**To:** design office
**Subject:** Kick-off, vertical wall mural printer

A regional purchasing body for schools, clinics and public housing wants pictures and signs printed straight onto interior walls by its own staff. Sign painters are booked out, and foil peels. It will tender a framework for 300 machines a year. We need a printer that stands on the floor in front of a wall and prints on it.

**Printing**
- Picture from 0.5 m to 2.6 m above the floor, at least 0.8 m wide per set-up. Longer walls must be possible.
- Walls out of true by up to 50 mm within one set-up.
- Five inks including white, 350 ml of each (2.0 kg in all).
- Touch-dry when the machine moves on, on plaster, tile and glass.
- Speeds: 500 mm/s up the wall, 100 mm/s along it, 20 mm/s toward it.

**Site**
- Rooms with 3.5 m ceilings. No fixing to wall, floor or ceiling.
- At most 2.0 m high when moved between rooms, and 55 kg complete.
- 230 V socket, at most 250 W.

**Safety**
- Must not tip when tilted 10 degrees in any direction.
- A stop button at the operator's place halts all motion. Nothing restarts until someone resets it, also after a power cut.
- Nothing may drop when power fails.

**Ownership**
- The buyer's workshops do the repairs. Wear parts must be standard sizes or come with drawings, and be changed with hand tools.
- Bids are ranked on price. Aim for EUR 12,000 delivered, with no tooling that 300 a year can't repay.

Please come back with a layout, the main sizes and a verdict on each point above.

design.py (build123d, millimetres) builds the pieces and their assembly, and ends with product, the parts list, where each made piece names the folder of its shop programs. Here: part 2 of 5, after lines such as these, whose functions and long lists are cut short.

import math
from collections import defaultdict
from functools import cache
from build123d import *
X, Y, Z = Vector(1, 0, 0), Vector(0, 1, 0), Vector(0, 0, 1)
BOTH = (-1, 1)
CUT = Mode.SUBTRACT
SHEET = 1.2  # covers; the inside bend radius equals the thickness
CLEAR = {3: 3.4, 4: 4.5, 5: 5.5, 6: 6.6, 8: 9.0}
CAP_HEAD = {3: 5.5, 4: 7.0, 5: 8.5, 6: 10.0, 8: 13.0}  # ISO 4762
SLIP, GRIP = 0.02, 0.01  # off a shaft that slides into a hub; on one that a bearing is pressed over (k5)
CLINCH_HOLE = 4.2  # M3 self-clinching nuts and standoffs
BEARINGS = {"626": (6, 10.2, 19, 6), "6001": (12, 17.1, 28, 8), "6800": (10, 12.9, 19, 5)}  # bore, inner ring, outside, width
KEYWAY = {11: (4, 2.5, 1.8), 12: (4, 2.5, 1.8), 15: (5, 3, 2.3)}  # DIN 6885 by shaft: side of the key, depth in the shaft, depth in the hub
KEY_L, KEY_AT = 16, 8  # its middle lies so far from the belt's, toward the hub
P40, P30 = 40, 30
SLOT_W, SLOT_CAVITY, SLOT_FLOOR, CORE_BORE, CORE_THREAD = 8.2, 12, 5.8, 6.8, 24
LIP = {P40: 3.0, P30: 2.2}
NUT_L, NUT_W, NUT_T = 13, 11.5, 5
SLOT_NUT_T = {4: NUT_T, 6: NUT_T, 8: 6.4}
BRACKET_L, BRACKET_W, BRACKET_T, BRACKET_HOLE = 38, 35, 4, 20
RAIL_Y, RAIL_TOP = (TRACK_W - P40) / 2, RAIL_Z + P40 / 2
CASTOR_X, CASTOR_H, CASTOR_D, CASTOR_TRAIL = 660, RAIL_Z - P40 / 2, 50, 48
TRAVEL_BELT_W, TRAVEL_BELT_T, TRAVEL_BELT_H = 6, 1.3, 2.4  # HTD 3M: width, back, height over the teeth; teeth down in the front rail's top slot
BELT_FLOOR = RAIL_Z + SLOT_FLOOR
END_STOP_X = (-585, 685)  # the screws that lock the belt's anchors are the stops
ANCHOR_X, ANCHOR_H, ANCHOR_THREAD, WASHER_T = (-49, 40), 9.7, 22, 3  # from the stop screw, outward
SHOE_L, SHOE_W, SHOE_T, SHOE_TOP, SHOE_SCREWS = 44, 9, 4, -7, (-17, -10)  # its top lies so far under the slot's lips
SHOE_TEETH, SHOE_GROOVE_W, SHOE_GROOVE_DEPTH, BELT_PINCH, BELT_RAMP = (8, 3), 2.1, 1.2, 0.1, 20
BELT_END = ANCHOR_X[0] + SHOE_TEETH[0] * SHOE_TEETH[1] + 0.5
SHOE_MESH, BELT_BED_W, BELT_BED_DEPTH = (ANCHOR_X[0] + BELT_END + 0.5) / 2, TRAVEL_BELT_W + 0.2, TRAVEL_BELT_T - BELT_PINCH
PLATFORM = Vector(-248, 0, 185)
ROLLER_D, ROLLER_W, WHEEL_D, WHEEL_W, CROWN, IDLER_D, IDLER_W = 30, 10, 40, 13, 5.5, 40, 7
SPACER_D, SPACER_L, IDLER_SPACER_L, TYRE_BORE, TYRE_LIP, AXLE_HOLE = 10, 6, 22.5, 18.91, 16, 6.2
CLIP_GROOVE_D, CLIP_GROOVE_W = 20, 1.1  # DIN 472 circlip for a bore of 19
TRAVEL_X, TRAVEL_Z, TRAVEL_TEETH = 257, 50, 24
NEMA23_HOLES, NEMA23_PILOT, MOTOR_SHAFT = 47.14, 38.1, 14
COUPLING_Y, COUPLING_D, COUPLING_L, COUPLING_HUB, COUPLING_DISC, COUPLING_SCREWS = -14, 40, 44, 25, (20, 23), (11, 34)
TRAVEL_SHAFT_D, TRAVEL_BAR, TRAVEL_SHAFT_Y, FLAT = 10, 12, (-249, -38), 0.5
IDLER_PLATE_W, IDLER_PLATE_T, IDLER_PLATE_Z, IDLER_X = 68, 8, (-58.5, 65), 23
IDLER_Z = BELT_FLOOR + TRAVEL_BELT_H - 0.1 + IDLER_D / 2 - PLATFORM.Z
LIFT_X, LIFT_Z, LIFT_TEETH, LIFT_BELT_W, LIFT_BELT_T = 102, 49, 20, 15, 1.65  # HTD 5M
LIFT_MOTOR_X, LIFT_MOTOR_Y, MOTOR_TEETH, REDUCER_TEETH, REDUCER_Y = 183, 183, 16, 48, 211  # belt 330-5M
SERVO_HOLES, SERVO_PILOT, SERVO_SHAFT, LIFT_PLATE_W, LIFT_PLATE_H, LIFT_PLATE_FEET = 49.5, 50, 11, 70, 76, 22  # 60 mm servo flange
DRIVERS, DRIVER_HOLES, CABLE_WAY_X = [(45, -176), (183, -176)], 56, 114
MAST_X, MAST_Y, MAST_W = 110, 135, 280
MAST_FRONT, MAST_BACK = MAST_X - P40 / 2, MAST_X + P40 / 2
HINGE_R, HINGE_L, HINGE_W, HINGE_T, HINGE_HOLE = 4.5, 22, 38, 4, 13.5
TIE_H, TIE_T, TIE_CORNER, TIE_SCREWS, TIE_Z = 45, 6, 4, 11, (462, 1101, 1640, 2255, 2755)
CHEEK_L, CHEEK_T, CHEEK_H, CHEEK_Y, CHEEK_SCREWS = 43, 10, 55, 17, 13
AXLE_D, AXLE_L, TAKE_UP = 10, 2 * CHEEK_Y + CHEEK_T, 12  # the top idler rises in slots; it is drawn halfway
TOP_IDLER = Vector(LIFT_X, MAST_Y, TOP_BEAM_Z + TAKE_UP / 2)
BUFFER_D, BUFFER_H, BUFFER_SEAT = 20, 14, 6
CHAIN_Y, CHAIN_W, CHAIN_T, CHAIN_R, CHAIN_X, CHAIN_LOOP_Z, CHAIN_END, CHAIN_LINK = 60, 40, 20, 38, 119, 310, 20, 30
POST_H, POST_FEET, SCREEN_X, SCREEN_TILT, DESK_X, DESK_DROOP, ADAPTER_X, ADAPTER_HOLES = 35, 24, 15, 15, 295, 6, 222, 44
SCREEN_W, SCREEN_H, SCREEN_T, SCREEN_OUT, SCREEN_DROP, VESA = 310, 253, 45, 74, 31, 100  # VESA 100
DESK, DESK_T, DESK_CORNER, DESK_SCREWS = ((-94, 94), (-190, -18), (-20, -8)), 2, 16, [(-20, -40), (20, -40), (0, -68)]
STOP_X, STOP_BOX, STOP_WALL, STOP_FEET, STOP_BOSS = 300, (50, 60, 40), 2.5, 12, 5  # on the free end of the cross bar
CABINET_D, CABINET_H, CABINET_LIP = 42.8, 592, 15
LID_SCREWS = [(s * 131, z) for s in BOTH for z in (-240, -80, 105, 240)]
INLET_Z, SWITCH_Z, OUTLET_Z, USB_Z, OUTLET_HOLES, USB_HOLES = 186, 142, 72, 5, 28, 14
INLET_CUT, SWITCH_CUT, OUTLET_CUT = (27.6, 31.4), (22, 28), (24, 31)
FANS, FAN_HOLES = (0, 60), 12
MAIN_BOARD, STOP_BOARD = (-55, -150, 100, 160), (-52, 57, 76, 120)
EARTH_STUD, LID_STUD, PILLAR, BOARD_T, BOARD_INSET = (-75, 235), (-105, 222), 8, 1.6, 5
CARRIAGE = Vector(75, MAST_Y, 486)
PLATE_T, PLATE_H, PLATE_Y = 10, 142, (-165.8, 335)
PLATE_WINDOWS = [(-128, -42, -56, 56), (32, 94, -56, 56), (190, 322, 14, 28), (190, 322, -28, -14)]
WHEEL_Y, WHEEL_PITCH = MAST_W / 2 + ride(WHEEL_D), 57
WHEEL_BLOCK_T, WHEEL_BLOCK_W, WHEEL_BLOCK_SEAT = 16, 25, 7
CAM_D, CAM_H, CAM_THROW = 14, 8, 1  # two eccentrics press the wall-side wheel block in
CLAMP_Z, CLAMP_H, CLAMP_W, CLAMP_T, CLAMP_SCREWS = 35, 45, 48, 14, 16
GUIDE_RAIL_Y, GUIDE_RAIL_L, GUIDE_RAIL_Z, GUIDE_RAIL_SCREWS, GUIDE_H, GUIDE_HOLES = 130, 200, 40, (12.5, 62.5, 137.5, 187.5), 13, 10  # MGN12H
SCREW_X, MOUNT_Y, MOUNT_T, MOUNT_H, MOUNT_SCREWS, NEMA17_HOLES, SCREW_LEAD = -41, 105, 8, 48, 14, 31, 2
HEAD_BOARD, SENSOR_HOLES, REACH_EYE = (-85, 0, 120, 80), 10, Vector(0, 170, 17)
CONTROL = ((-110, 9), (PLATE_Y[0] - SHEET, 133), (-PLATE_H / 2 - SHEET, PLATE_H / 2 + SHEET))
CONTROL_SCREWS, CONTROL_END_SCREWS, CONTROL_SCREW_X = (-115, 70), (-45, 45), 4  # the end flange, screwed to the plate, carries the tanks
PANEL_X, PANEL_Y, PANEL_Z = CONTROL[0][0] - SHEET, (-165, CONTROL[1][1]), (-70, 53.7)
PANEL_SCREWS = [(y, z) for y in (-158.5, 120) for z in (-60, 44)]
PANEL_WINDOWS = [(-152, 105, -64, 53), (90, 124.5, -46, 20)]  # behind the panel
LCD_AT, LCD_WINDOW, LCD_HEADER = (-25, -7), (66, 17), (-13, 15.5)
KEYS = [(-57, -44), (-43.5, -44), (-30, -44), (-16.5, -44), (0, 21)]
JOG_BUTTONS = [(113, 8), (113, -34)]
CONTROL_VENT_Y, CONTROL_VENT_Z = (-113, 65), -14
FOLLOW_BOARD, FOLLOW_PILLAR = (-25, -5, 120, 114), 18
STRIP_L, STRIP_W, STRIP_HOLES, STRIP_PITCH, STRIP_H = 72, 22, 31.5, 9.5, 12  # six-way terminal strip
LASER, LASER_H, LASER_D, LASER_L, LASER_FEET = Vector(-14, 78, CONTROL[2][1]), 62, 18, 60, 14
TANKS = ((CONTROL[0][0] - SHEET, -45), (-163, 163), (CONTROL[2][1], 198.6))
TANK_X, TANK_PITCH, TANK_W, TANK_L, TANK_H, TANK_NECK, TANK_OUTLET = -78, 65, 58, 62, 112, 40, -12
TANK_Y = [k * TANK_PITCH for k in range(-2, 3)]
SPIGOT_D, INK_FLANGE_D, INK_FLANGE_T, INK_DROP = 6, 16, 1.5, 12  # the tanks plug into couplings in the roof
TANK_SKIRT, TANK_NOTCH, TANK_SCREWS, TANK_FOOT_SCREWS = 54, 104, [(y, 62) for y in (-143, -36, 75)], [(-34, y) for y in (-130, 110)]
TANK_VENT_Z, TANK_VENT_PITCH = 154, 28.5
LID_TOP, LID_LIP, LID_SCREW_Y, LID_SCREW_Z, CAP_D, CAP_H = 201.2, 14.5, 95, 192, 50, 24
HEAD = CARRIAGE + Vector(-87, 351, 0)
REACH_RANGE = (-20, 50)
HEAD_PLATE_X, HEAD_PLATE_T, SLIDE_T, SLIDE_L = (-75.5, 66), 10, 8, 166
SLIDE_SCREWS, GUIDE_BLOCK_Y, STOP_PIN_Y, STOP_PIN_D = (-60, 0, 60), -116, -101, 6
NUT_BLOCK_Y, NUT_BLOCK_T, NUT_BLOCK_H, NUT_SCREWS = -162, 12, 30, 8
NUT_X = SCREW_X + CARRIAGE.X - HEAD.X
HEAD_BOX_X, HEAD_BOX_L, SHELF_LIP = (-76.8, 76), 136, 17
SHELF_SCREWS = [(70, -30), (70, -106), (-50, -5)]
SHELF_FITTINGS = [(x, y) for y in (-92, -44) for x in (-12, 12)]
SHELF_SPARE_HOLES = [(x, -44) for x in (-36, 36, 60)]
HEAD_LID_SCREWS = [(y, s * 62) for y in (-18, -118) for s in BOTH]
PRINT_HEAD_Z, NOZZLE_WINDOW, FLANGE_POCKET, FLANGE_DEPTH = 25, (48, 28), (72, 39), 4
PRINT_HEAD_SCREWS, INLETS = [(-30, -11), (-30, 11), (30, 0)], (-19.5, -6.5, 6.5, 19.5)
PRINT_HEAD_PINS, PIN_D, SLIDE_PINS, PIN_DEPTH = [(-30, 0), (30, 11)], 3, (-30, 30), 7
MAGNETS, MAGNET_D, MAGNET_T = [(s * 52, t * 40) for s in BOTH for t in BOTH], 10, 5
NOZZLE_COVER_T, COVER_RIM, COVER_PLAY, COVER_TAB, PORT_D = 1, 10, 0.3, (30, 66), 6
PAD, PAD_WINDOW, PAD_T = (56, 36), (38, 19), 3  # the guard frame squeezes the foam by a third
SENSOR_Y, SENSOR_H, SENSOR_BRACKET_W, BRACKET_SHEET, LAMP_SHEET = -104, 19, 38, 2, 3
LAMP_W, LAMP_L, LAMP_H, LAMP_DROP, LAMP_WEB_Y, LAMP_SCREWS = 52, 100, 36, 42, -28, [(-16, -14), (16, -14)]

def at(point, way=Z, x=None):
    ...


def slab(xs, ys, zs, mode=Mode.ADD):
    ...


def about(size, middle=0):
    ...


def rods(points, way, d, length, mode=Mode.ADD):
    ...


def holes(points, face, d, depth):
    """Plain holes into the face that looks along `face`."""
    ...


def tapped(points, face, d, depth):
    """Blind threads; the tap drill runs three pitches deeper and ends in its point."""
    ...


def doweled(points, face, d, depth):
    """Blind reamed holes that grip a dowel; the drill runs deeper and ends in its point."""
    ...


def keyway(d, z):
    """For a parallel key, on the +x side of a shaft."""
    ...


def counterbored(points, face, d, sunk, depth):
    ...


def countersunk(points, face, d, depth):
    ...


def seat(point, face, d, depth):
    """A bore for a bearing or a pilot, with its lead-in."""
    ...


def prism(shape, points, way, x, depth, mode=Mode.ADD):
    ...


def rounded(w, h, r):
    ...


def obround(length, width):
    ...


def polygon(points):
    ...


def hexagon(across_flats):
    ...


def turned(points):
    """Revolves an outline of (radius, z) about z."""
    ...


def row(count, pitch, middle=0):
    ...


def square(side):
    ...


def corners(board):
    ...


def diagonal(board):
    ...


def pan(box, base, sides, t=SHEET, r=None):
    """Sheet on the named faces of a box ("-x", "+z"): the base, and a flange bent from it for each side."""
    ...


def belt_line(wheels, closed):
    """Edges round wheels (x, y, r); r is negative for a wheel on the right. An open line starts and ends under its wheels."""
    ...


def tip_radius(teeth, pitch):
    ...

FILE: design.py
def make_cabinet_lid():
    with BuildPart() as p:
        slab((0, SHEET), about(MAST_W - 2), about(CABINET_H))
        fillet(p.edges().filter_by(Axis.X), 2)
        holes([(SHEET, y, z) for y, z in LID_SCREWS], X, CLEAR[3], SHEET)
        holes([(SHEET, *LID_STUD)], X, 4, SHEET)
        prism(obround(30, 4), [(0, y, 265) for y in row(18, 10)], X, Z, SHEET, CUT)  # air outlet
    return p.part


def circuit_board(board):
    with BuildPart() as p:
        extrude(rounded(*board[2:], 2), BOARD_T)
        holes([(u - board[0], v - board[1], BOARD_T) for u, v in corners(board)], Z, 3.2, BOARD_T)
    return p.part


def make_stop_board():
    return circuit_board(STOP_BOARD)


def make_follow_board():
    return circuit_board(FOLLOW_BOARD)


# ================================================================ carriage
WHEEL_BLOCK_HOLES = [(s * WHEEL_Y, t * WHEEL_PITCH / 2) for s in BOTH for t in BOTH]
CAM_HOLES = [(WHEEL_Y + (WHEEL_BLOCK_W + CAM_D) / 2, s * WHEEL_PITCH / 2) for s in BOTH]
CLAMP_HOLES = [(s * CLAMP_SCREWS, t * CLAMP_Z) for s in BOTH for t in BOTH]
GUIDE_RAIL_HOLES = [(GUIDE_RAIL_Y + y, s * GUIDE_RAIL_Z) for s in BOTH for y in GUIDE_RAIL_SCREWS]
STRIP_SCREWS = [(0, s * STRIP_HOLES) for s in BOTH]
LASER_SCREWS = [LASER + Y * s * LASER_FEET for s in BOTH]
CHAIN_FOOT = Vector(CHAIN_X - 2 * CHAIN_R - CARRIAGE.X, CHAIN_Y - MAST_Y, CONTROL[2][0])
CHAIN_FOOT_SCREWS = [CHAIN_FOOT + Vector(-CHAIN_T / 2 - 8, s * 12, 0) for s in BOTH]


def make_carriage_plate():
    stop_y = HEAD.Y - CARRIAGE.Y + STOP_PIN_Y + sum(REACH_RANGE) / 2
    with BuildPart() as p:
        slab((0, PLATE_T), PLATE_Y, about(PLATE_H))
        fillet(p.edges().filter_by(Axis.X), 3)
        for y0, y1, z0, z1 in PLATE_WINDOWS:
            prism(rounded(y1 - y0, z1 - z0, 5), [(0, (y0 + y1) / 2, (z0 + z1) / 2)], X, Y, PLATE_T, CUT)
        prism(obround(REACH_RANGE[1] - REACH_RANGE[0] + STOP_PIN_D, 10), [(0, stop_y, 0)], X, Y, PLATE_T, CUT)  # stops of the head
        holes([(0, y, z) for y, z in WHEEL_BLOCK_HOLES + CAM_HOLES], -X, 6, PLATE_T)  # M6
        holes([(0, y, z) for y, z in CLAMP_HOLES], -X, 5, PLATE_T)  # M5
        holes([REACH_EYE + Y * s * SENSOR_HOLES for s in BOTH], -X, 4, PLATE_T)  # M4
        holes([(0, y, z) for y, z in STRIP_SCREWS], -X, 4, PLATE_T)  # M4
        tapped([(CONTROL_SCREW_X, PLATE_Y[0], z) for z in CONTROL_END_SCREWS], -Y, 3, 8)
        holes([(0, y, z) for y, z in GUIDE_RAIL_HOLES + corners(HEAD_BOARD)], -X, 3, PLATE_T)  # M3
        countersunk([(PLATE_T, MOUNT_Y + MOUNT_T / 2, s * MOUNT_SCREWS) for s in BOTH], X, 4, PLATE_T)
        for s in BOTH:
            tapped([(CONTROL_SCREW_X, y, s * PLATE_H / 2) for y in CONTROL_SCREWS], Z * s, 3, 8)
    return p.part


def make_wheel_block():
    """Its screws have 0.5 of play each way, within which the eccentrics set the wheels' preload."""
    with BuildPart() as p:
        slab((0, WHEEL_BLOCK_T), about(WHEEL_BLOCK_W), about(PLATE_H))
        holes([(WHEEL_BLOCK_T, 0, z) for z in row(3, WHEEL_PITCH)], X, 6, WHEEL_BLOCK_T)  # M6
        holes([(WHEEL_BLOCK_T, 0, z) for z in row(2, WHEEL_PITCH)], X, 7, WHEEL_BLOCK_T)
        holes([(WHEEL_BLOCK_T, 0, z) for z in row(2, WHEEL_PITCH)], X, 12, WHEEL_BLOCK_T - WHEEL_BLOCK_SEAT)
    return p.part


CLAMP_CHANNEL = LIFT_BELT_W + 0.6
CLAMP_TEETH, CLAMP_GROOVE, CLAMP_GROOVE_DEPTH = (8, 5), (CLAMP_CHANNEL + 4, 3.2), LIFT_BELT_T + 2.2


def make_belt_clamp():
    """The belt's teeth lie in the cross grooves."""
    with BuildPart() as p:
        slab((0, CLAMP_T), about(CLAMP_W), about(CLAMP_H))
        slab((0, LIFT_BELT_T), about(CLAMP_CHANNEL), about(CLAMP_H), CUT)
        prism(obround(*CLAMP_GROOVE), [(0, 0, z) for z in row(*CLAMP_TEETH)], X, Y, CLAMP_GROOVE_DEPTH, CUT)
        counterbored([(CLAMP_T, s * CLAMP_SCREWS, 0) for s in BOTH], X, 5, 3, CLAMP_T)
    return p.part


def make_reach_motor_mount():  # NEMA 17 face
    with BuildPart() as p:
        slab((SCREW_X - MOUNT_H / 2, 0), (0, MOUNT_T), about(MOUNT_H))
        seat((SCREW_X, 0, 0), -Y, 22.1, MOUNT_T)
        holes([(SCREW_X + u, 0, v) for u, v in square(NEMA17_HOLES)], -Y, CLEAR[3], MOUNT_T)
        tapped([(0, MOUNT_T / 2, s * MOUNT_SCREWS) for s in BOTH], X, 4, 12)
    return p.part


def make_control_cover():
    (x0, x1), (y0, y1), (z0, z1) = CONTROL
    with BuildPart() as p:
        pan(CONTROL, "-x", ("-y", "-z", "+z"))
        for ya, yb, za, zb in PANEL_WINDOWS:
            prism(rounded(yb - ya, zb - za, 2), [(x0, (ya + yb) / 2, (za + zb) / 2)], X, Y, SHEET, CUT)
        holes([(x0, y, z) for y, z in TANK_SCREWS + PANEL_SCREWS], -X, CLINCH_HOLE, SHEET)
        holes([(x, y, z1) for x, y in TANK_FOOT_SCREWS], Z, CLINCH_HOLE, SHEET)
        holes([(TANK_X, y + TANK_OUTLET, z1) for y in TANK_Y], Z, 12.2, SHEET)  # ink couplings
        for s, z in zip(BOTH, (z0, z1)):
            holes([(CONTROL_SCREW_X, y, z) for y in CONTROL_SCREWS], Z * s, CLEAR[3], SHEET)
        holes([(CONTROL_SCREW_X, y0, z) for z in CONTROL_END_SCREWS], -Y, CLEAR[3], SHEET)
        holes(LASER_SCREWS, Z, CLINCH_HOLE, SHEET)
        prism(rounded(CHAIN_T - 3, CHAIN_W - 6, 3), [CHAIN_FOOT], Z, X, SHEET, CUT)  # cables from the chain
        holes(CHAIN_FOOT_SCREWS, -Z, CLINCH_HOLE, SHEET)
    return p.part


def make_control_panel():
    """It comes off with the wall-following board, and lays terminals, head board and ribbons open; tanks and chain stay on."""
    with BuildPart() as p:
        slab((PANEL_X, PANEL_X + SHEET), PANEL_Y, PANEL_Z)
        fillet(p.edges().filter_by(Axis.X), 1.5)
        prism(obround(76, 3.5), [(PANEL_X, y, CONTROL_VENT_Z) for middle in CONTROL_VENT_Y for y in row(11, 7.2, middle)], X, Z, SHEET, CUT)
        prism(rounded(*LCD_WINDOW, 1), [(PANEL_X, *LCD_AT)], X, Y, SHEET, CUT)
        holes([(PANEL_X, y, z) for y, z in KEYS], -X, 5, SHEET)
        holes([(PANEL_X, y, z) for y, z in JOG_BUTTONS], -X, 12.2, SHEET)
        holes([(PANEL_X, y, z) for y, z in corners(FOLLOW_BOARD)], -X, CLINCH_HOLE, SHEET)
        holes([(PANEL_X, y, z) for y, z in PANEL_SCREWS], -X, CLEAR[3], SHEET)
    return p.part


def make_tank_front():
    (x0, x1), (y0, y1), (z0, z1) = TANKS
    with BuildPart() as p:
        pan(((x0, x1), (y0, y1), (z0 + 0.3, z1)), "-x", ("-y", "+y"))
        slab((x0, x0 + SHEET), (y0 + 5, CONTROL[1][1]), (TANK_SKIRT, z0 + 1))
        slab((x0, x1), (CONTROL[1][1], y1), (z0, TANK_NOTCH), CUT)
        prism(obround(48, 9), [(x0, y, TANK_VENT_Z) for y in row(10, TANK_VENT_PITCH)], X, Z, SHEET, CUT)
        holes([(x0, y, z) for y, z in TANK_SCREWS], -X, CLEAR[3], SHEET)
        holes([(x0, s * LID_SCREW_Y, LID_SCREW_Z) for s in BOTH], -X, CLINCH_HOLE, SHEET)
    return p.part


def make_tank_back():
    (x0, x1), (y0, y1), (z0, z1) = TANKS
    with BuildPart() as p:
        pan(((x1 - SHEET, x1 + 18), (y0 + SHEET + 0.2, y1 - SHEET - 0.2), (z0, z1)), "-x", ("-z",))
        holes([(x, y, z0) for x, y in TANK_FOOT_SCREWS], -Z, CLEAR[3], SHEET)
        holes([(x1, s * LID_SCREW_Y, LID_SCREW_Z) for s in BOTH], X, CLINCH_HOLE, SHEET)
    return p.part


def make_tank_lid():
    (x0, x1), (y0, y1), _ = TANKS
    with BuildPart() as p:
        pan(((x0 - SHEET, x1 + SHEET), (y0 - SHEET - 0.3, y1 + SHEET + 0.3), (LID_TOP - LID_LIP, LID_TOP)), "+z", ("-x", "+x", "-y", "+y"))
        holes([(TANK_X, y, LID_TOP) for y in TANK_Y], Z, TANK_NECK + 0.6, SHEET)
        holes([(x1 + SHEET, s * LID_SCREW_Y, LID_SCREW_Z) for s in BOTH], X, CLEAR[3], x1 - x0 + 2 * SHEET)
    return p.part


# ================================================================ head
SLIDE_X = (HEAD_PLATE_X[1], HEAD_PLATE_X[1] + SLIDE_T)
GUIDE_BLOCK_HOLES = [(GUIDE_BLOCK_Y + u, s * GUIDE_RAIL_Z + v) for s in BOTH for u, v in square(2 * GUIDE_HOLES)]
PRINT_HEAD_HOLES = [(x, s * PRINT_HEAD_Z + z) for s in BOTH for x, z in PRINT_HEAD_SCREWS]
PRINT_HEAD_DOWELS = [(x, s * PRINT_HEAD_Z + z) for s in BOTH for x, z in PRINT_HEAD_PINS]
SHELF_Z = PLATE_H / 2 + SHEET


def make_slide_plate():
    x0, x1 = SLIDE_X
    with BuildPart() as p:
        slab(SLIDE_X, (-SLIDE_L, 0), about(PLATE_H))
        fillet(p.edges().filter_by(Axis.X), 2)
        prism(rounded(66, 96, 8), [(x0, -54, 0)], X, Y, SLIDE_T, CUT)
        counterbored([(x0, y, z) for y, z in GUIDE_BLOCK_HOLES], -X, 3, 3, SLIDE_T)
        holes([(x0, STOP_PIN_Y, 0)], -X, STOP_PIN_D - 0.03, SLIDE_T)  # reamed for the dowel
        holes([(x0, -HEAD_PLATE_T / 2, z) for z in SLIDE_SCREWS], -X, CLEAR[4], SLIDE_T)
        holes([(x0, -HEAD_PLATE_T / 2, z) for z in SLIDE_PINS], -X, PIN_D + SLIP, SLIDE_T)  # reamed
        countersunk([(x1, NUT_BLOCK_Y + NUT_BLOCK_T / 2, s * NUT_SCREWS) for s in BOTH], X, 4, SLIDE_T)
        for s in BOTH:
            tapped([(x, y, s * PLATE_H / 2) for x, y in SHELF_SCREWS[:2]], Z * s, 3, 8)
    return p.part


def make_nut_block():  # Tr8 flange nut
    with BuildPart() as p:
        slab((-14, SLIDE_X[0] - NUT_X), (0, NUT_BLOCK_T), about(NUT_BLOCK_H))
        seat((0, 0, 0), -Y, 10.3, NUT_BLOCK_T)
        holes([(0, 0, s * NUT_SCREWS) for s in BOTH], -Y, 3, NUT_BLOCK_T)  # M3
        tapped([(SLIDE_X[0] - NUT_X, NUT_BLOCK_T / 2, s * NUT_SCREWS) for s in BOTH], X, 4, 10)
    return p.part


def make_head_plate():
    """Two dowels square each head within 0.04 degrees. The heads stand in line, in the lamp's one strip: for a white base the upper one jets with its leading half, the lower with its trailing half."""
    back = -HEAD_PLATE_T
    with BuildPart() as p:
        slab(HEAD_PLATE_X, (back, 0), about(PLATE_H))
        fillet(p.edges().filter_by(Axis.Y).group_by(Axis.X)[0], 3)
        heads = [(0, back, s * PRINT_HEAD_Z) for s in BOTH]
        prism(rounded(*FLANGE_POCKET, 4), heads, Y, X, FLANGE_DEPTH, CUT)
        prism(rounded(*NOZZLE_WINDOW, 4), heads, Y, X, HEAD_PLATE_T, CUT)
        holes([(x, back, z) for x, z in PRINT_HEAD_HOLES], -Y, 3, HEAD_PLATE_T)  # M3
        holes([(x, back, z) for x, z in PRINT_HEAD_DOWELS], -Y, PIN_D - 2 * GRIP, HEAD_PLATE_T)  # reamed
        holes([(x, 0, z) for x, z in MAGNETS], Y, MAGNET_D + 0.1, MAGNET_T)
        doweled([(HEAD_PLATE_X[1], back / 2, z) for z in SLIDE_PINS], X, PIN_D, PIN_DEPTH)
        tapped([(HEAD_PLATE_X[1], back / 2, z) for z in SLIDE_SCREWS], X, 4, 10)
        for s in BOTH:
            tapped([(*SHELF_SCREWS[2], s * PLATE_H / 2)], Z * s, 3, 8)
    return p.part


def make_head_shelf():
    """Roof of the head box; turned over, its floor."""
    with BuildPart() as p:
        pan((HEAD_BOX_X, (-HEAD_BOX_L, 0), (SHELF_Z - SHELF_LIP, SHELF_Z)), "+z", ("-x",))
        holes([(x, v, SHELF_Z) for x, v in {(x, v) for x, y in SHELF_SCREWS for v in (y, -HEAD_BOX_L - y)}], Z, CLEAR[3], SHEET)
        holes([(x, y, SHELF_Z) for x, y in SHELF_FITTINGS + SHELF_SPARE_HOLES], Z, CLEAR[3], SHEET)
        holes([(HEAD_BOX_X[0], y, z) for y, z in HEAD_LID_SCREWS if z > 0], -X, CLINCH_HOLE, SHEET)
    return p.part


def make_head_lid():
    x = HEAD_BOX_X[0] - SHEET
    with BuildPart() as p:
        slab((x, x + SHEET), (-HEAD_BOX_L, 0), about(2 * SHELF_Z))
        fillet(p.edges().filter_by(Axis.X), 1.5)
        prism(obround(86, 3.5), [(x, y, -2) for y in row(11, 8.8, -HEAD_BOX_L / 2)], X, Z, SHEET, CUT)
        holes([(x, y, z) for y, z in HEAD_LID_SCREWS], -X, CLEAR[3], SHEET)
    return p.part


def make_sensor_bracket():
    t = BRACKET_SHEET
    with BuildPart() as p:
        pan((about(SENSOR_BRACKET_W), (-t, 20), (0, 34)), "-z", ("-y",), t)
        holes([(0, 0, SENSOR_H)], Y, 18.3, t)  # M18 sensor
        holes([(x, y - SENSOR_Y, t) for x, y in SHELF_FITTINGS[:2]], Z, CLINCH_HOLE, t)
    return p.part


def make_lamp_bracket():
    """The lower sensor looks through its window."""
    t, xs = LAMP_SHEET, about(LAMP_W)
    with BuildPart() as p:
        pan((xs, (-52, LAMP_WEB_Y + t), (-LAMP_DROP / 2, 0)), "+z", ("+y",), t)
        pan((xs, (LAMP_WEB_Y, -6), (-LAMP_DROP, -LAMP_DROP / 2)), "-z", ("-y",), t)
        prism(obround(22, 14), [(0, LAMP_WEB_Y, -SENSOR_H)], Y, X, t, CUT)
        holes([(x, y, 0) for x, y in SHELF_FITTINGS[2:]], Z, CLINCH_HOLE, t)
        prism(obround(9, CLEAR[3]), [(x, y, -LAMP_DROP) for x, y in LAMP_SCREWS], Z, X, t, CUT)
    return p.part


def make_nozzle_cover():
    """Its rims guide it over the head box before the pads touch, and their notches take the shelves' front screws, so it seats one way only.
    It is also the suction cap: a syringe in a port draws ink through that head and opens its dampers."""
    t, h, notch = NOZZLE_COVER_T, SHELF_Z + COVER_PLAY + NOZZLE_COVER_T, SHELF_SCREWS[2]
    with BuildPart() as p:
        pan(((HEAD_BOX_X[0] - SHEET - COVER_PLAY - t, HEAD_BOX_X[1]), (-COVER_RIM, PAD_T + t), (-h, h)), "+y", ("-x", "-z", "+z"), t)
        prism(obround(2 * (COVER_RIM + notch[1]) + 7, 7), [(notch[0], -COVER_RIM, -h)], Z, Y, 2 * h, CUT)
        pan((COVER_TAB, (-COVER_RIM - 2 * t, 0), (-h - 12, t - h)), "+z", ("-y",), t)  # pull tab
        holes([(0, PAD_T + t, s * PRINT_HEAD_Z) for s in BOTH], Y, PORT_D, t)  # suction ports
    return p.part


def make_nozzle_pad():
    """Closed-cell foam that seals on one head's guard frame, 1.7 clear of its nozzles."""
    with BuildPart() as p:
        prism(rounded(*PAD, 4), [(0, 0, 0)], Y, X, PAD_T)
        prism(rounded(*PAD_WINDOW, 1.5), [(0, 0, 0)], Y, X, PAD_T, CUT)
    return p.part


# ================================================================ bought: standard parts
@cache
def cap_screw(d, length):
    with BuildPart() as p:
        turned([(0, -length), (0.4 * d, -length), (d / 2, 0.1 * d - length), (d / 2, 0), (CAP_HEAD[d] / 2, 0), (CAP_HEAD[d] / 2, 0.9 * d), (0.45 * CAP_HEAD[d], d), (0, d)])
        prism(hexagon(0.8 * d), [(0, 0, d)], -Z, X, 0.55 * d, CUT)
    return p.part


@cache
def button_screw(d, length):
    r, h = {3: 2.85, 4: 3.8, 6: 5.25}[d], 0.55 * d
    with BuildPart() as p:
        turned([(0, -length), (0.4 * d, -length), (d / 2, 0.1 * d - length), (d / 2, 0), (r, 0), (r, 0.15 * h), (0.9 * r, 0.4 * h), (0.42 * r, h), (0, h)])
        prism(hexagon(0.62 * d), [(0, 0, h)], -Z, X, 0.6 * h, CUT)
    return p.part


@cache
def flat_screw(d, length):
    with BuildPart() as p:
        turned([(0, -length), (0.4 * d, -length), (d / 2, 0.1 * d - length), (d / 2, -0.62 * d), (1.12 * d, 0), (0, 0)])
        prism(hexagon(0.62 * d), [(0, 0, 0)], -Z, X, 0.44 * d, CUT)
    return p.part


@cache
def set_screw(d, length):
    with BuildPart() as p:
        turned([(0, -length), (0.4 * d, -length), (d / 2, 0.1 * d - length), (d / 2, 0), (0, 0)])
        prism(hexagon(d / 2), [(0, 0, 0)], -Z, X, 0.52 * d, CUT)
    return p.part


def hex_nut(d, across_flats, height):
    with BuildPart() as p:
        extrude(hexagon(across_flats), height)
        rods([(0, 0, 0)], Z, d, height, CUT)
    return p.part


def ring(bore, outside, height):
    with BuildPart() as p:
        rods([(0, 0, 0)], Z, outside, height)
        if bore:
            rods([(0, 0, 0)], Z, bore, height, CUT)
    return p.part


def inner_ring(name):
    bore, inner, _, width = BEARINGS[name]
    return ring(bore, inner, width)


def outer_ring(name):
    _, inner, outside, width = BEARINGS[name]
    return ring(inner + 0.02, outside, width)


def make_clinch_nut():
    with BuildPart() as p:
        turned([(1.5, -0.9), (CLINCH_HOLE / 2, -0.9), (CLINCH_HOLE / 2, 0), (3.15, 0), (3.15, 1.5), (1.5, 1.5)])
    return p.part


def slot_nut(d):
    with BuildPart() as p:
        prism(rounded(NUT_L, NUT_W, 2), [(0, 0, 0)], -Z, X, SLOT_NUT_T[d])
        holes([(0, 0, 0)], Z, d, SLOT_NUT_T[d])
    return p.part


def parallel_key(side):  # DIN 6885 A
    with BuildPart() as p:
        extrude(obround(KEY_L, side), side)
    return p.part


def make_eccentric():
    with BuildPart() as p:
        rods([(CAM_THROW, 0, 0)], Z, CAM_D, CAM_H / 2)
        prism(hexagon(10), [(0, 0, 0)], Z, X, CAM_H)
        holes([(0, 0, CAM_H)], Z, AXLE_HOLE, CAM_H)
    return p.part


def make_end_cap():
    with BuildPart() as p:
        extrude(rounded(P40, P40, 1.5), 3)
        turned([(0, -10), (CORE_BORE / 2 - 0.5, -10), (CORE_BORE / 2 + 0.03, -9), (CORE_BORE / 2 + 0.03, 0), (0, 0)])
    return p.part


def make_circlip():  # DIN 472, 19 x 1
    with BuildPart() as p:
        with BuildSketch():
            Circle(CLIP_GROOVE_D / 2 - 0.01)
            Circle(8.2, mode=CUT)
            with Locations((7, -3.4), (7, 3.4)):
                Circle(1.8)
                Circle(0.8, mode=CUT)
            with Locations((9, 0)):
                Rectangle(6, 4, mode=CUT)
        extrude(amount=1)
    return p.part


def make_corner_bracket():
    a, t = BRACKET_L, BRACKET_T
    with BuildPart() as p:
        prism(polygon([(0, 0), (a, 0), (a, t + 1), (t + 1, a), (0, a)]), [(0, 0, -BRACKET_W / 2)], Z, X, BRACKET_W)
        slab((t, a), (t, a), about(BRACKET_W - 6), CUT)
        holes([(BRACKET_HOLE, 0, 0)], -Y, CLEAR[6], t)
        holes([(0, BRACKET_HOLE, 0)], -X, CLEAR[6], t)
    return p.part


CASTOR_AXLE = Vector(-CASTOR_TRAIL, 0, CASTOR_D / 2 + 0.5 - CASTOR_H)


def make_castor_fork():
    floor = -CASTOR_H
    with BuildPart() as p:
        turned([(0, 10), (4, 10), (4, 0), (17, 0), (17, -3), (21, -5), (21, -14), (6, -14), (6, floor + 12), (17, floor + 8), (19, floor + 5), (19, floor), (0, floor)])
        prism(hexagon(19), [(0, 0, floor + 16)], Z, X, 8)
        prism(polygon([(20, -14), (20, -34), (-8, -50), (-44, -68), (-56, -66), (-58, -52), (-58, -22), (-24, -14)]), [(0, 15, 0)], -Y, X, 30)
        slab((-60, -18), about(25), (floor, -25), CUT)
        slab((18, 40), about(20), (-19, -16))
        rods([CASTOR_AXLE - Y * 19], Y, 8, 38)
    return p.part


def make_castor_tyre():
    with BuildPart() as p:
        Cylinder(CASTOR_D / 2, 20)
        fillet(p.edges().filter_by(GeomType.CIRCLE), 5)
        Cylinder(17, 20, mode=CUT)
    return p.part


def make_castor_hub():
    with BuildPart() as p:
        turned([(4.1, -12), (8, -12), (8, -7), (14, -7), (17, -10), (17, 10), (14, 7), (8, 7), (8, 12), (4.1, 12)])
    return p.part


def make_arm_foot():
    """Datum: the arm's underside. Its flange nut draws the slot nut tight."""
    floor = P40 - CASTOR_H
    with BuildPart() as p:
        turned([(0, 32), (4, 32), (4, floor + 14), (8, floor + 12), (20, floor + 6), (20, floor), (0, floor)])
        rods([(0, 0, 0)], -Z, 18, 2)
        prism(hexagon(13), [(0, 0, 0)], -Z, X, 8)
    return p.part


def hinge_leaf(way):
    """Datum: the pin. The lower leaf has the outer knuckles and the pin, the upper one the middle knuckle."""
    with BuildPart() as p:
        slab((-HINGE_R, HINGE_T - HINGE_R), about(HINGE_W), (way * (HINGE_R + 0.3), way * HINGE_L))
        for ys in ([(-HINGE_W / 2, -8), (8, HINGE_W / 2)] if way < 0 else [(-7.8, 7.8)]):
            rods([(0, ys[0], 0)], Y, 2 * HINGE_R, ys[1] - ys[0])
            slab((-HINGE_R + 0.3, HINGE_T - HINGE_R), ys, (0, way * 5))
        rods([(0, -HINGE_W / 2, 0)], Y, 3, HINGE_W, Mode.ADD if way < 0 else CUT)
        countersunk([(HINGE_T - HINGE_R, 0, way * HINGE_HOLE)], X, 6, HINGE_T)
    return p.part


def make_buffer():
    with BuildPart() as p:
        turned([(3.2, 0), (BUFFER_D / 2, 0), (BUFFER_D / 2, BUFFER_H - 1.5), (BUFFER_D / 2 - 1.5, BUFFER_H), (5.5, BUFFER_H), (5.5, BUFFER_SEAT), (3.2, BUFFER_SEAT)])
    return p.part


# ================================================================ bought: drives
def pulley(teeth, pitch, width, bore, hub=0, screw=0, flanges=True):
    """The belt runs on z = 0; the hub and its set screw lie toward +z. The lift's pulleys have a keyway under the screw."""
    r = tip_radius(teeth, pitch)
    with BuildPart() as p:
        with BuildSketch():
            Circle(r)
            with PolarLocations(r - 0.1 * pitch, teeth):
                Circle(0.31 * pitch, mode=CUT)
        extrude(amount=width / 2, both=True)
        if flanges:
            rods([(0, 0, width / 2), (0, 0, -width / 2 - 1)], Z, 2 * r + 4.6, 1)
        if hub:
            rods([(0, 0, width / 2)], Z, hub, 9)
            rods([(0, 0, width / 2 + 5)], X, screw, hub, CUT)
        rods([(0, 0, -width)], Z, bore, 3 * width + 10, CUT)
        if bore in KEYWAY:
            side, _, depth = KEYWAY[bore]
            slab((0, bore / 2 + depth), about(side + SLIP), (-width, width + 10), CUT)
    return p.part


def make_top_idler_hub():
    half, bore = CHEEK_Y - CHEEK_T / 2, AXLE_D / 2 + 0.05
    with BuildPart() as p:
        turned([(bore, -half), (7, -half), (7, -10), (9.5, -10), (9.5, -9.1), (7.95, -9.1), (7.95, 9.1), (9.5, 9.1), (9.5, 10), (7, 10), (7, half), (bore, half)])
    return p.part


def make_coupling():
    """Its one disc is a hinge, stiff sideways: it carries this end of the travel shaft and lets it tilt by a degree."""
    near, far = COUPLING_DISC
    with BuildPart() as p:
        rods([(0, 0, 0)], Z, COUPLING_D, near)
        rods([(0, 0, (near + far) / 2 - 0.3)], Z, COUPLING_D - 2, 0.6)
        rods([(0, 0, far)], Z, COUPLING_D, 5)
        rods([(0, 0, far)], Z, COUPLING_HUB, COUPLING_L - far)
        rods([(s * 15, 0, near) for s in BOTH] + [(0, s * 15, (near + far) / 2) for s in BOTH], Z, 6, (far - near) / 2)  # two bolts to each hub
        holes([(0, 0, 0)], -Z, MOTOR_SHAFT, near)
        holes([(0, 0, near)], -Z, MOTOR_SHAFT + 2, far - near)
        holes([(0, 0, COUPLING_L)], Z, TRAVEL_SHAFT_D, COUPLING_L - far)
        rods([(0, 0, z) for z in COUPLING_SCREWS], X, 5, COUPLING_D, CUT)
    return p.part


def closed_belt(wheels):
    with BuildPart() as p:
        outer = Face(Wire(belt_line([(x, y, r + LIFT_BELT_T) for x, y, r in wheels], True)))
        extrude(outer - Face(Wire(belt_line(wheels, True))), LIFT_BELT_W / 2, both=True)
    return p.part


def make_lift_belt():  # both its ends lie under the carriage's clamps; closed and without teeth
    r = tip_radius(LIFT_TEETH, 5)
    return closed_belt([(0, 0, r), (0, TOP_IDLER.Z - PLATFORM.Z - LIFT_Z, r)])


def make_reducer_belt():
    return closed_belt([(0, 0, tip_radius(REDUCER_TEETH, 5)), (LIFT_MOTOR_X - LIFT_X, 0, tip_radius(MOTOR_TEETH, 5))])

def make_travel_belt():
    """The length of the open belt that lies still in the rail. Its ends rise into the shoes."""  # only the teeth in the shoes are drawn
    root, tooth = RAIL_TOP - LIP[P40] + SHOE_TOP - BELT_FLOOR, TRAVEL_BELT_H - TRAVEL_BELT_T
    end = [(ANCHOR_X[0] - BELT_RAMP, 0), (ANCHOR_X[0] - 1, root - tooth), (ANCHOR_X[0] - 1, root), (BELT_END - 0.3, root), (BELT_END - 0.3, root + TRAVEL_BELT_T),
           (ANCHOR_X[0] - 1, root + TRAVEL_BELT_T), (ANCHOR_X[0] - BELT_RAMP, TRAVEL_BELT_H)]
    with BuildPart() as p:
        outline = [(stop + s * x, z) for s, stop in zip(BOTH, END_STOP_X) for x, z in end[::s]]
        prism(polygon(outline), [(0, TRAVEL_BELT_W / 2, 0)], -Y, X, TRAVEL_BELT_W)
        for s, stop in zip(BOTH, END_STOP_X):
            for x in row(*SHOE_TEETH, SHOE_MESH):
                slab(about(1.8, stop + s * x), about(TRAVEL_BELT_W), (root - tooth, root))
    return p.part


def make_travel_belt_loop():
    """The length of the same belt that is lifted over the pulley, and moves with the platform."""
    r, t, low = tip_radius(TRAVEL_TEETH, 3), TRAVEL_BELT_T, IDLER_Z - TRAVEL_Z
    faces = [belt_line([(-IDLER_X, low, IDLER_D / 2 + k), (0, 0, k - r - t), (IDLER_X, low, IDLER_D / 2 + k)], False) for k in (0, t)]
    ends = [Edge.make_line((s * IDLER_X, low - IDLER_D / 2), (s * IDLER_X, low - IDLER_D / 2 - t)) for s in BOTH]
    with BuildPart() as p:
        extrude(Face(Wire(faces[0] + faces[1] + ends)), TRAVEL_BELT_W / 2, both=True)
        split(bisect_by=Plane.ZX.offset(low - IDLER_D / 2 + 0.3))
    return p.part


def motor_case(side, length, pilot, holes_apart, hole, shaft):
    """The flange's face is z = 0, and the shaft points to +z."""
    prism(rounded(side, side, 4), [(0, 0, 0)], -Z, X, length)
    rods([(0, 0, 0)], Z, pilot, 2)
    holes([(u, v, 0) for u, v in square(holes_apart)], Z, hole, 7)
    holes([(0, 0, 2)], Z, shaft + 0.1, 32)


def make_travel_motor_shaft():
    with BuildPart() as p:
        rods([(0, 0, -30)], Z, MOTOR_SHAFT, 65)
        slab((MOTOR_SHAFT / 2 - FLAT, MOTOR_SHAFT), about(MOTOR_SHAFT), (6, 35), CUT)
    return p.part


def make_lift_motor_shaft():
    with BuildPart() as p:
        rods([(0, 0, -30)], Z, SERVO_SHAFT, 60)
        keyway(SERVO_SHAFT, REDUCER_Y - KEY_AT - LIFT_MOTOR_Y)
    return p.part


def flanged_motor(side, steps, plugs, pilot, holes_apart, hole, shaft):
    """steps: how far back each part of the case ends (gearbox or stator, motor or brake, encoder)."""
    with BuildPart() as p:
        motor_case(side, steps[-2], pilot, holes_apart, hole, shaft)
        for u, v in square(side):
            slab(about(21, u), about(21, v), (-steps[-2], -7), CUT)
        rods([(0, 0, -steps[-1])], Z, side - 8, steps[-1] - steps[-2])
        for z in plugs:
            slab((-side / 2 - 8, -side / 2 + 6), about(14), about(14, -z))
    return p.part


TRAVEL_PLUGS, LIFT_PLUGS = (100, 120), (60, 90, 109)  # behind the flange: windings, (brake,) encoder


def make_travel_motor():
    return flanged_motor(57, (75, 110, 130), TRAVEL_PLUGS, NEMA23_PILOT, NEMA23_HOLES, CLEAR[4], MOTOR_SHAFT)


def make_lift_motor():
    return flanged_motor(60, (70, 100, 118), LIFT_PLUGS, SERVO_PILOT, SERVO_HOLES, CLEAR[5], SERVO_SHAFT)


def make_reach_motor():
    with BuildPart() as p:
        motor_case(42, 38, 22, NEMA17_HOLES, 3, 8)
        slab(about(14), (21, 26), (-36, -27))  # plug
    return p.part


def make_lead_screw():
    with BuildPart() as p:
        rods([(0, 0, -30)], Z, 8, 180)
    return p.part


def make_lead_nut():
    with BuildPart() as p:
        turned([(4, -3.5), (11, -3.5), (11, 0), (5.1, 0), (5.1, 11), (4, 11)])
        holes([(s * NUT_SCREWS, 0, 0) for s in BOTH], Z, CLEAR[3], 3.5)
    return p.part


def guide_outline(play):
    side = [(6, 0), (6, 4.5), (5, 5.5), (6, 6.5), (6, 8)]
    return polygon([(x + play, y + play * (y == 8)) for x, y in side] + [(-x - play, y + play * (y == 8)) for x, y in side[::-1]])


def make_guide_rail():
    with BuildPart() as p:
        extrude(guide_outline(0), GUIDE_RAIL_L, dir=Z)
        counterbored([(0, 8, z) for z in row(8, 25, GUIDE_RAIL_L / 2)], Y, 3, 4.5, 8)
    return p.part


def make_guide_block():
    with BuildPart() as p:
        slab(about(27), (3, GUIDE_H), about(45.4))
        prism(guide_outline(0.03), [(0, 0, -30)], Z, X, 60, CUT)
        holes([(u, GUIDE_H, v) for u, v in square(2 * GUIDE_HOLES)], Y, 3, 4.2)
    return p.part


def make_driver():
    with BuildPart() as p:
        slab(about(75), about(2 * DRIVER_HOLES + 8), (0, 2.5))
        slab((-37.5, 29), about(100), (0, 34))
        for y in row(12, 8):
            slab((-37.5, -10), about(4, y), (20, 34), CUT)
        for y in row(3, 32):
            slab((29, 39), about(28, y), (8, 22))  # plug-in terminals
        holes([(0, s * DRIVER_HOLES, 2.5) for s in BOTH], Z, CLEAR[3], 2.5)
    return p.part


CHAIN_TOP = TIE_Z[2] - CHAIN_END / 2


def make_drag_chain():
    """Datum: its top."""  # only the leg that hangs from the tie is a solid; the loop and the moving leg are among the cables
    links = round((CHAIN_TOP - CHAIN_LOOP_Z) / CHAIN_LINK)
    with BuildPart() as p:
        slab(about(CHAIN_T), about(CHAIN_W), (-links * CHAIN_LINK, 0))
        slab(about(CHAIN_T - 4), about(CHAIN_W - 8), (-links * CHAIN_LINK, 0), CUT)
        with Locations(*[(0, 0, -(k + 0.5) * CHAIN_LINK) for k in range(links)]):
            Box(CHAIN_T, CHAIN_W - 8, 12, mode=CUT)
        with Locations(*[(0, s * CHAIN_W / 2, -k * CHAIN_LINK) for k in range(1, links) for s in BOTH]):
            Box(CHAIN_T, 3, 1.5, mode=CUT)
        for s in BOTH:
            slab(about(10), (s * (CHAIN_W / 2 - 6), s * (CHAIN_W / 2 - 4.1)), (0, 9))  # clips
            slab(about(10), (s * (CHAIN_W / 2 - 6), s * (CHAIN_W / 2 - 3)), (-6, 0))
            prism(polygon([(s * (CHAIN_W / 2 - 4.5), 4), (s * (CHAIN_W / 2 - 3.5), 4), (s * (CHAIN_W / 2 - 4.5), 9)]), [(-2, 0, 0)], X, Y, 4)
    return p.part


def make_chain_top_end():
    back = MAST_BACK - CHAIN_X
    with BuildPart() as p:
        slab((-CHAIN_T / 2, back), about(CHAIN_W), about(CHAIN_END))
        slab((-CHAIN_T / 2, back - 3), about(CHAIN_W - 8), about(CHAIN_END), CUT)
        slab(about(4.4), about(CHAIN_W), about(5.4, 6.7 - CHAIN_END / 2), CUT)  # windows for the clips
        holes([(back, s * 12, 0) for s in BOTH], X, CLEAR[4], 3)
    return p.part


def make_chain_foot_end():
    with BuildPart() as p:
        slab(about(CHAIN_T), about(CHAIN_W), (-CHAIN_END, 0))
        slab((-CHAIN_T / 2 - 14, 0), about(CHAIN_W), (-3, 0))
        slab(about(CHAIN_T - 4), about(CHAIN_W - 8), (-CHAIN_END, 0), CUT)
        holes([s - CHAIN_FOOT for s in CHAIN_FOOT_SCREWS], Z, CLEAR[3], 3)
    return p.part


# ================================================================ bought: electrics
def make_home_switch():
    with BuildPart() as p:
        extrude(rounded(36, 18, 2), 10)
        counterbored([(s * SENSOR_HOLES, 0, 10) for s in BOTH], Z, 4, 4, 10)
        holes([(0, 0, 10)], Z, 6, 0.5)  # lens
    return p.part


def power_supply(size):
    w, length = size[2:]
    screws = [(u - size[0], v - size[1]) for u, v in diagonal(size)]
    with BuildPart() as p:
        slab(about(w), about(length), (0, 30))
        slab(about(w), (length / 2 - 16, length / 2), (2, 30), CUT)
        slab(about(66), (length / 2 - 16, length / 2 - 3), (2, 16))  # terminals
        slab((-w / 2, -w / 2 + 11), (-length / 2, -length / 2 + 11), (2, 30), CUT)
        for y in row(9, 12, -8):
            slab(about(w - 24), about(4, y), (29, 30), CUT)
        holes([(u, v, 2) for u, v in screws], Z, CLEAR[3], 2)
    return p.part


def bought_board(board, pillar):
    w, h = board[2:]
    screws = [(u - board[0], v - board[1]) for u, v in corners(board)]
    with BuildPart() as p:
        slab(about(w), about(h), (pillar, pillar + BOARD_T))
        if pillar:
            rods([(u, v, 0) for u, v in screws], Z, 6, pillar)
        top = pillar + BOARD_T
        for x, y, a, b, high in ((0, 0, 23, 23, 2), (-26, 0, 12, 20, 1.2), (24, 12, 14, 14, 9), (0, h / 2 - 7, 56, 10, 10), (0, 7 - h / 2, 56, 10, 10), (w / 2 - 16, 0, 6, h - 4, 6)):
            slab(about(a, x), about(b, y), (top, top + high))
        holes([(u, v, top) for u, v in screws], Z, 3.2, top)
    return p.part


LIVE, NEUTRAL, EARTH = (6, -7), (6, 7), (-6, 0)  # tabs of inlet and outlet
FED, SWITCHED = (6, 7), (6, -7)  # tabs of the switch, which lies in the live core


def snap_in(cut, depth, tabs):
    """Bezel, body and barbs of a part that snaps into the sheet; the sheet's outside is z = 0."""
    w, h = cut
    extrude(rounded(w + 4, h + 4, 2), 2)
    prism(rounded(w - 0.2, h - 0.2, 0.6), [(0, 0, 0)], -Z, X, depth)
    for s in BOTH:
        barb = polygon([(s * (h / 2 - 0.5), -SHEET), (s * (h / 2 + 0.5), -SHEET), (s * (h / 2 - 0.5), -8)])
        prism(barb, [(-4, 0, 0)], X, Y, 8)
        slab(about(w), (s * (h / 2 - 1.3), s * (h / 2 - 2.5)), (-depth + 2, -0.5), CUT)
    for x, y in tabs:
        slab(about(0.8, x), about(4.8, y), (-depth - 7, -depth))


def make_mains_inlet():
    with BuildPart() as p:
        snap_in(INLET_CUT, 20, (LIVE, NEUTRAL, EARTH))
        prism(rounded(16, 23, 3), [(3, 0, 2)], -Z, X, 16, CUT)
        slab((-13, -7), about(24), (2, 3))  # fuse drawer
        for x, y in ((5, -7), (1, 0), (5, 7)):
            slab(about(4, x), about(2, y), (-14, -2))
    return p.part


def make_mains_outlet():
    """Its flange is screwed to the inside of the sheet, whose outside is z = 0."""
    w, h = OUTLET_CUT
    with BuildPart() as p:
        prism(rounded(w - 0.2, h - 0.2, 0.6), [(0, 0, 2)], -Z, X, 22)
        prism(rounded(w, 2 * OUTLET_HOLES + 10, 5), [(0, 0, -SHEET)], -Z, X, 6)
        for x, y in (LIVE, NEUTRAL, EARTH):
            slab(about(0.8, x), about(4.8, y), (-27, -20))
        prism(rounded(16, 23, 3), [(0, 0, 2)], -Z, X, 16, CUT)
        holes([(0, s * OUTLET_HOLES, -SHEET) for s in BOTH], Z, 3, 6)
    return p.part


def make_mains_switch():
    with BuildPart() as p:
        snap_in(SWITCH_CUT, 20, (FED, SWITCHED))
        prism(polygon([(-11, 2), (11, 2), (11, 7), (0, 4), (-11, 3)]), [(-9, 0, 0)], X, Y, 18)
    return p.part


def make_adapter_plug():
    with BuildPart() as p:
        prism(rounded(16, 23, 3), [(0, 0, 2)], -Z, X, 15)
        prism(rounded(24, 27, 6), [(0, 0, 2)], Z, X, 20)
        rods([(0, 0, 13)], X, 12, 34)
    return p.part


def make_usb_socket():
    with BuildPart() as p:
        prism(rounded(14, 2 * USB_HOLES + 8, 4), [(0, 0, 0)], -Z, X, 8)
        prism(rounded(14, 16, 2), [(0, 0, 0)], -Z, X, 26)
        slab(about(9), about(8), (-9, 0), CUT)
        holes([(0, s * USB_HOLES, 0) for s in BOTH], Z, 3, 8)
    return p.part


def contacts(pins):
    """On a circle, and from seven on one of them in its middle."""
    outer = pins - (pins > 6)
    return [Vector(4.2, 0, 0).rotate(Axis.Z, 360 * k / outer) for k in range(outer)] + [Vector()] * (pins > 6)


def round_socket(pins):
    with BuildPart() as p:
        turned([(0, -14), (6, -14), (6, -11), (8, -11), (8, 0), (9.5, 0), (9.5, 2), (8, 2), (8, 9), (6.2, 9), (6.2, 3), (0, 3)])
        rods([c + Z * 3 for c in contacts(pins)], Z, 1.2, 5)
    return p.part


def round_plug(pins):
    with BuildPart() as p:
        turned([(8, 0), (9.2, 0), (9.2, 10), (7.2, 11), (7.2, 28), (5.5, 30), (5.5, 36), (0, 36), (0, 0.5), (6, 0.5), (6, 6), (8, 6)])
        holes([c + Z * 0.5 for c in contacts(pins)], -Z, 1.3, 5)
    return p.part


def make_stop_button():
    with BuildPart() as p:
        turned([(0, -32), (7, -32), (7, -12), (8, -12), (8, 0), (10, 0), (10, 5), (6, 5), (6, 10), (16, 10), (16, 16), (11, 19), (0, 20)])
    return p.part


STOP_LID_SCREWS = [(s * (STOP_BOX[0] / 2 - STOP_BOSS), t * (STOP_BOX[1] / 2 - STOP_BOSS)) for s in BOTH for t in BOTH]
STOP_GLAND = Vector(0, STOP_BOX[1] / 2 + 16, STOP_BOX[2] / 2)


def make_stop_box():
    w, d, h = STOP_BOX
    with BuildPart() as p:
        extrude(rounded(w, d, STOP_BOSS), h)
        prism(rounded(w - 2 * STOP_WALL, d - 2 * STOP_WALL, STOP_BOSS - STOP_WALL), [(0, 0, h)], -Z, X, h - STOP_WALL, CUT)
        rods([(x, y, 0) for x, y in STOP_LID_SCREWS], Z, 8, h)
        rods([STOP_GLAND], -Y, 14, 17)
        holes([STOP_GLAND], Y, 4.2, 20)
        holes([(0, -d / 2, h / 2)], -Y, 12.2, STOP_WALL)
        holes([(s * STOP_FEET, 0, 0) for s in BOTH], -Z, CLEAR[4], STOP_WALL)
        holes([(x, y, h) for x, y in STOP_LID_SCREWS], Z, 3, 10)
    return p.part


def make_stop_box_lid():
    with BuildPart() as p:
        extrude(rounded(*STOP_BOX[:2], STOP_BOSS), STOP_WALL)
        holes([(0, 0, 0)], -Z, 16.2, STOP_WALL)
        holes([(x, y, 0) for x, y in STOP_LID_SCREWS], -Z, CLEAR[3], STOP_WALL)
    return p.part


def push_button():
    with BuildPart() as p:
        turned([(0, -18), (4.5, -18), (4.5, -10), (6, -10), (6, 0), (7, 0), (7, 1), (6, 1.6), (4, 1.6), (4, 3), (0, 3)])
    return p.part


def cable_clip(d):
    with BuildPart() as p:
        extrude(rounded(18, 12, 2), 1.5)
        slab(about(3), about(8), (0, 4))
        rods([(0, -4, 6)], Y, d + 3, 8)
        rods([(0, -4, 6)], Y, d, 8, CUT)
    return p.part


def make_terminal_strip():
    with BuildPart() as p:
        extrude(rounded(STRIP_L, STRIP_W, 2), 5)
        slab(about(6 * STRIP_PITCH - 4), about(STRIP_W), (0, STRIP_H - 3))
        for x in row(5, STRIP_PITCH):
            slab(about(1.2, x), about(STRIP_W), (0, STRIP_H + 5))  # barriers
        rods([(x, s * 5, 0) for x in row(6, STRIP_PITCH) for s in BOTH], Z, 6, STRIP_H)  # terminal screws
        holes([(s * STRIP_HOLES, 0, 5) for s in BOTH], Z, CLEAR[4], 5)
    return p.part


def make_laser_mount():
    """Foot, knuckle and slit ring, both drawn tight by thumb screws."""
    with BuildPart() as p:
        extrude(rounded(18, 2 * LASER_FEET + 12, 4), 3)
        slab(about(10), about(12), (0, LASER_H))
        rods([(-9, 0, 25)], X, 16, 18)
        for s in BOTH:
            rods([(0, 0, 25)], X * s, 5, 16)
            rods([(s * 11, 0, 25)], X * s, 13, 5)
        rods([(0, -7, LASER_H)], Y, LASER_D + 6, 14)
        slab(about(8), about(10), (LASER_H, LASER_H + 19))
        rods([(0, -7, LASER_H)], Y, LASER_D, 14, CUT)
        slab(about(1), about(14), (LASER_H, LASER_H + 19), CUT)
        rods([(-5, 0, LASER_H + 15)], X, 3, 10)
        rods([(4, 0, LASER_H + 15)], X, 8, 5)
        holes([(0, s * LASER_FEET, 3) for s in BOTH], Z, CLEAR[3], 3)
    return p.part


def make_laser():
    with BuildPart() as p:
        turned([(0, -LASER_L), (LASER_D / 2, -LASER_L), (LASER_D / 2, -1), (LASER_D / 2 - 1, 0), (4, 0), (4, -1), (0, -1)])
    return p.part


def make_fan():
    with BuildPart() as p:
        extrude(rounded(30, 30, 3), 10)
        holes([(0, 0, 10)], Z, 28, 10)
        rods([(0, 0, 1)], Z, 13, 8)
        with PolarLocations(10.2, 5):
            with Locations(Location((0, 0, 5), (35, 0, 0))):
                Box(8.4, 8, 0.8)
        holes([(u, v, 10) for u, v in square(2 * FAN_HOLES)], Z, 3, 10)
    return p.part


def make_display():
    with BuildPart() as p:
        slab(about(80), about(36), (7, 8.6))
        slab(about(71), about(24), (8.6, FOLLOW_PILLAR - SHEET - 0.2))
        slab(about(41, LCD_HEADER[0]), about(2.5, LCD_HEADER[1]), (0, 7))
    return p.part


def make_key():
    with BuildPart() as p:
        slab(about(6), about(6), (0, 3.6))
        rods([(0, 0, 0)], Z, 3.5, FOLLOW_PILLAR + 1)
    return p.part


def make_hinge_post():
    with BuildPart() as p:
        extrude(rounded(2 * POST_FEET + 16, 30, 5), 4)
        for s in BOTH:
            slab((s * 6, s * 12), about(20), (0, POST_H))
            rods([(s * 6, 0, POST_H)], X * s, 20, 6)
            prism(hexagon(13), [(s * 12, 0, POST_H)], X * s, Y, 5)
        rods([(-12, 0, POST_H)], X, 8, 24)
        holes([(s * POST_FEET, 0, 4) for s in BOTH], Z, CLEAR[6], 4)
    return p.part


VESA_HOLES = [(u, v - SCREEN_DROP) for u, v in square(VESA)]


def make_screen_leaf():
    with BuildPart() as p:
        rods([(-6, 0, 0)], X, 20, 12)
        slab(about(12), (-SCREEN_OUT, 0), about(16))
        prism(rounded(VESA + 15, VESA + 15, 7), [(0, -SCREEN_OUT, -SCREEN_DROP)], Y, X, 2)
        rods([(-6, 0, 0)], X, 8, 12, CUT)
        holes([(u, -SCREEN_OUT, v) for u, v in VESA_HOLES], -Y, CLEAR[4], 2)
    return p.part


def make_tray_leaf():
    under = DESK[2][1] - DESK_T
    with BuildPart() as p:
        rods([(-6, 0, 0)], X, 20, 12)
        slab(about(12), (-16, 0), (under - 5, 0))
        prism(rounded(56, 64, 6), [(0, -46, under)], -Z, X, 5)
        rods([(-6, 0, 0)], X, 8, 12, CUT)
        holes([(x, y, under) for x, y in DESK_SCREWS], Z, 4, 5)
    return p.part


SCREEN_FACE, PICTURE = -SCREEN_OUT - SCREEN_T, (246, 184)


def make_computer():
    back = -SCREEN_OUT
    with BuildPart() as p:
        prism(rounded(SCREEN_W, SCREEN_H, 7), [(0, SCREEN_FACE, -SCREEN_DROP)], Y, X, 9)
        loft([at((0, y, -SCREEN_DROP), Y, X) * rounded(w, h, 6) for y, w, h in ((SCREEN_FACE + 9, 272, 206), (back, 244, 186))])
        for x in row(19, 11):
            if abs(x) > VESA / 2 + 10:
                slab(about(5, x), (back - 4, back), about(170, -SCREEN_DROP), CUT)  # cooling ribs
        for s in BOTH:
            for z in row(13, 12, -SCREEN_DROP):
                slab((s * 122, s * 140), (back - 22, back - 8), about(5, z), CUT)  # vents
        slab(about(PICTURE[0] + 2), (SCREEN_FACE, SCREEN_FACE + 1), about(PICTURE[1] + 2, -SCREEN_DROP), CUT)
        holes([(-123, SCREEN_FACE, -SCREEN_DROP - 108)], -Y, 11, 0.8)  # power key
        holes([(u, back, v) for u, v in VESA_HOLES], Y, 4, 9)
    return p.part


def make_touch_panel():
    with BuildPart() as p:
        slab(about(PICTURE[0]), (SCREEN_FACE + 0.2, SCREEN_FACE + 1), about(PICTURE[1], -SCREEN_DROP))
    return p.part


def make_adapter():
    with BuildPart() as p:
        extrude(rounded(74, 40, 4), 32)
        fillet(p.edges().group_by(Axis.Z)[-1], 3)
        extrude(rounded(2 * ADAPTER_HOLES + 12, 20, 4), 2)
        holes([(s * ADAPTER_HOLES, 0, 2) for s in BOTH], Z, CLEAR[4], 2)
    return p.part


# ================================================================ bought: ink and light
NECK_TOP = LID_TOP - TANKS[2][0] + 18


def ink_tank(stirrer):
    with BuildPart() as p:
        extrude(rounded(TANK_W, TANK_L, 6), TANK_H)
        rods([(0, 0, TANK_H)], Z, TANK_NECK, NECK_TOP - TANK_H)
        rods([(0, 0, LID_TOP - SHEET - TANKS[2][0])], -Z, TANK_NECK + 8, 2)  # the lid is gripped between this ring and the cap
        if stirrer:
            rods([(0, 18, 0)], -Z, 22, 18)
        prism(rounded(TANK_W - 3, TANK_L - 3, 4.5), [(0, 0, 1.5)], Z, X, TANK_H - 3, CUT)
        holes([(0, 0, NECK_TOP)], Z, TANK_NECK - 5, NECK_TOP - 10)
        outlet, recess = Vector(0, TANK_OUTLET, 0), INK_FLANGE_T + 0.2
        rods([outlet], Z, INK_FLANGE_D + 4, recess + 1.5)
        holes([outlet], -Z, INK_FLANGE_D + 1, recess)
        rods([outlet + Z * recess], -Z, SPIGOT_D, 8)
        holes([outlet + Z * 4], Z, 1.8, 12)
    return p.part


def make_ink_coupling():
    """Its flange seals the roof, its nut locks the tube, and both it and the tank's spigot shut when the tank is lifted."""
    bore = SPIGOT_D / 2 + 0.03
    with BuildPart() as p:
        turned([(0.9, -INK_DROP), (4, -INK_DROP), (4, -8), (6, -8), (6, 0), (INK_FLANGE_D / 2, 0), (INK_FLANGE_D / 2, INK_FLANGE_T), (bore, INK_FLANGE_T), (bore, -6.5), (0.9, -6.5)])
    return p.part
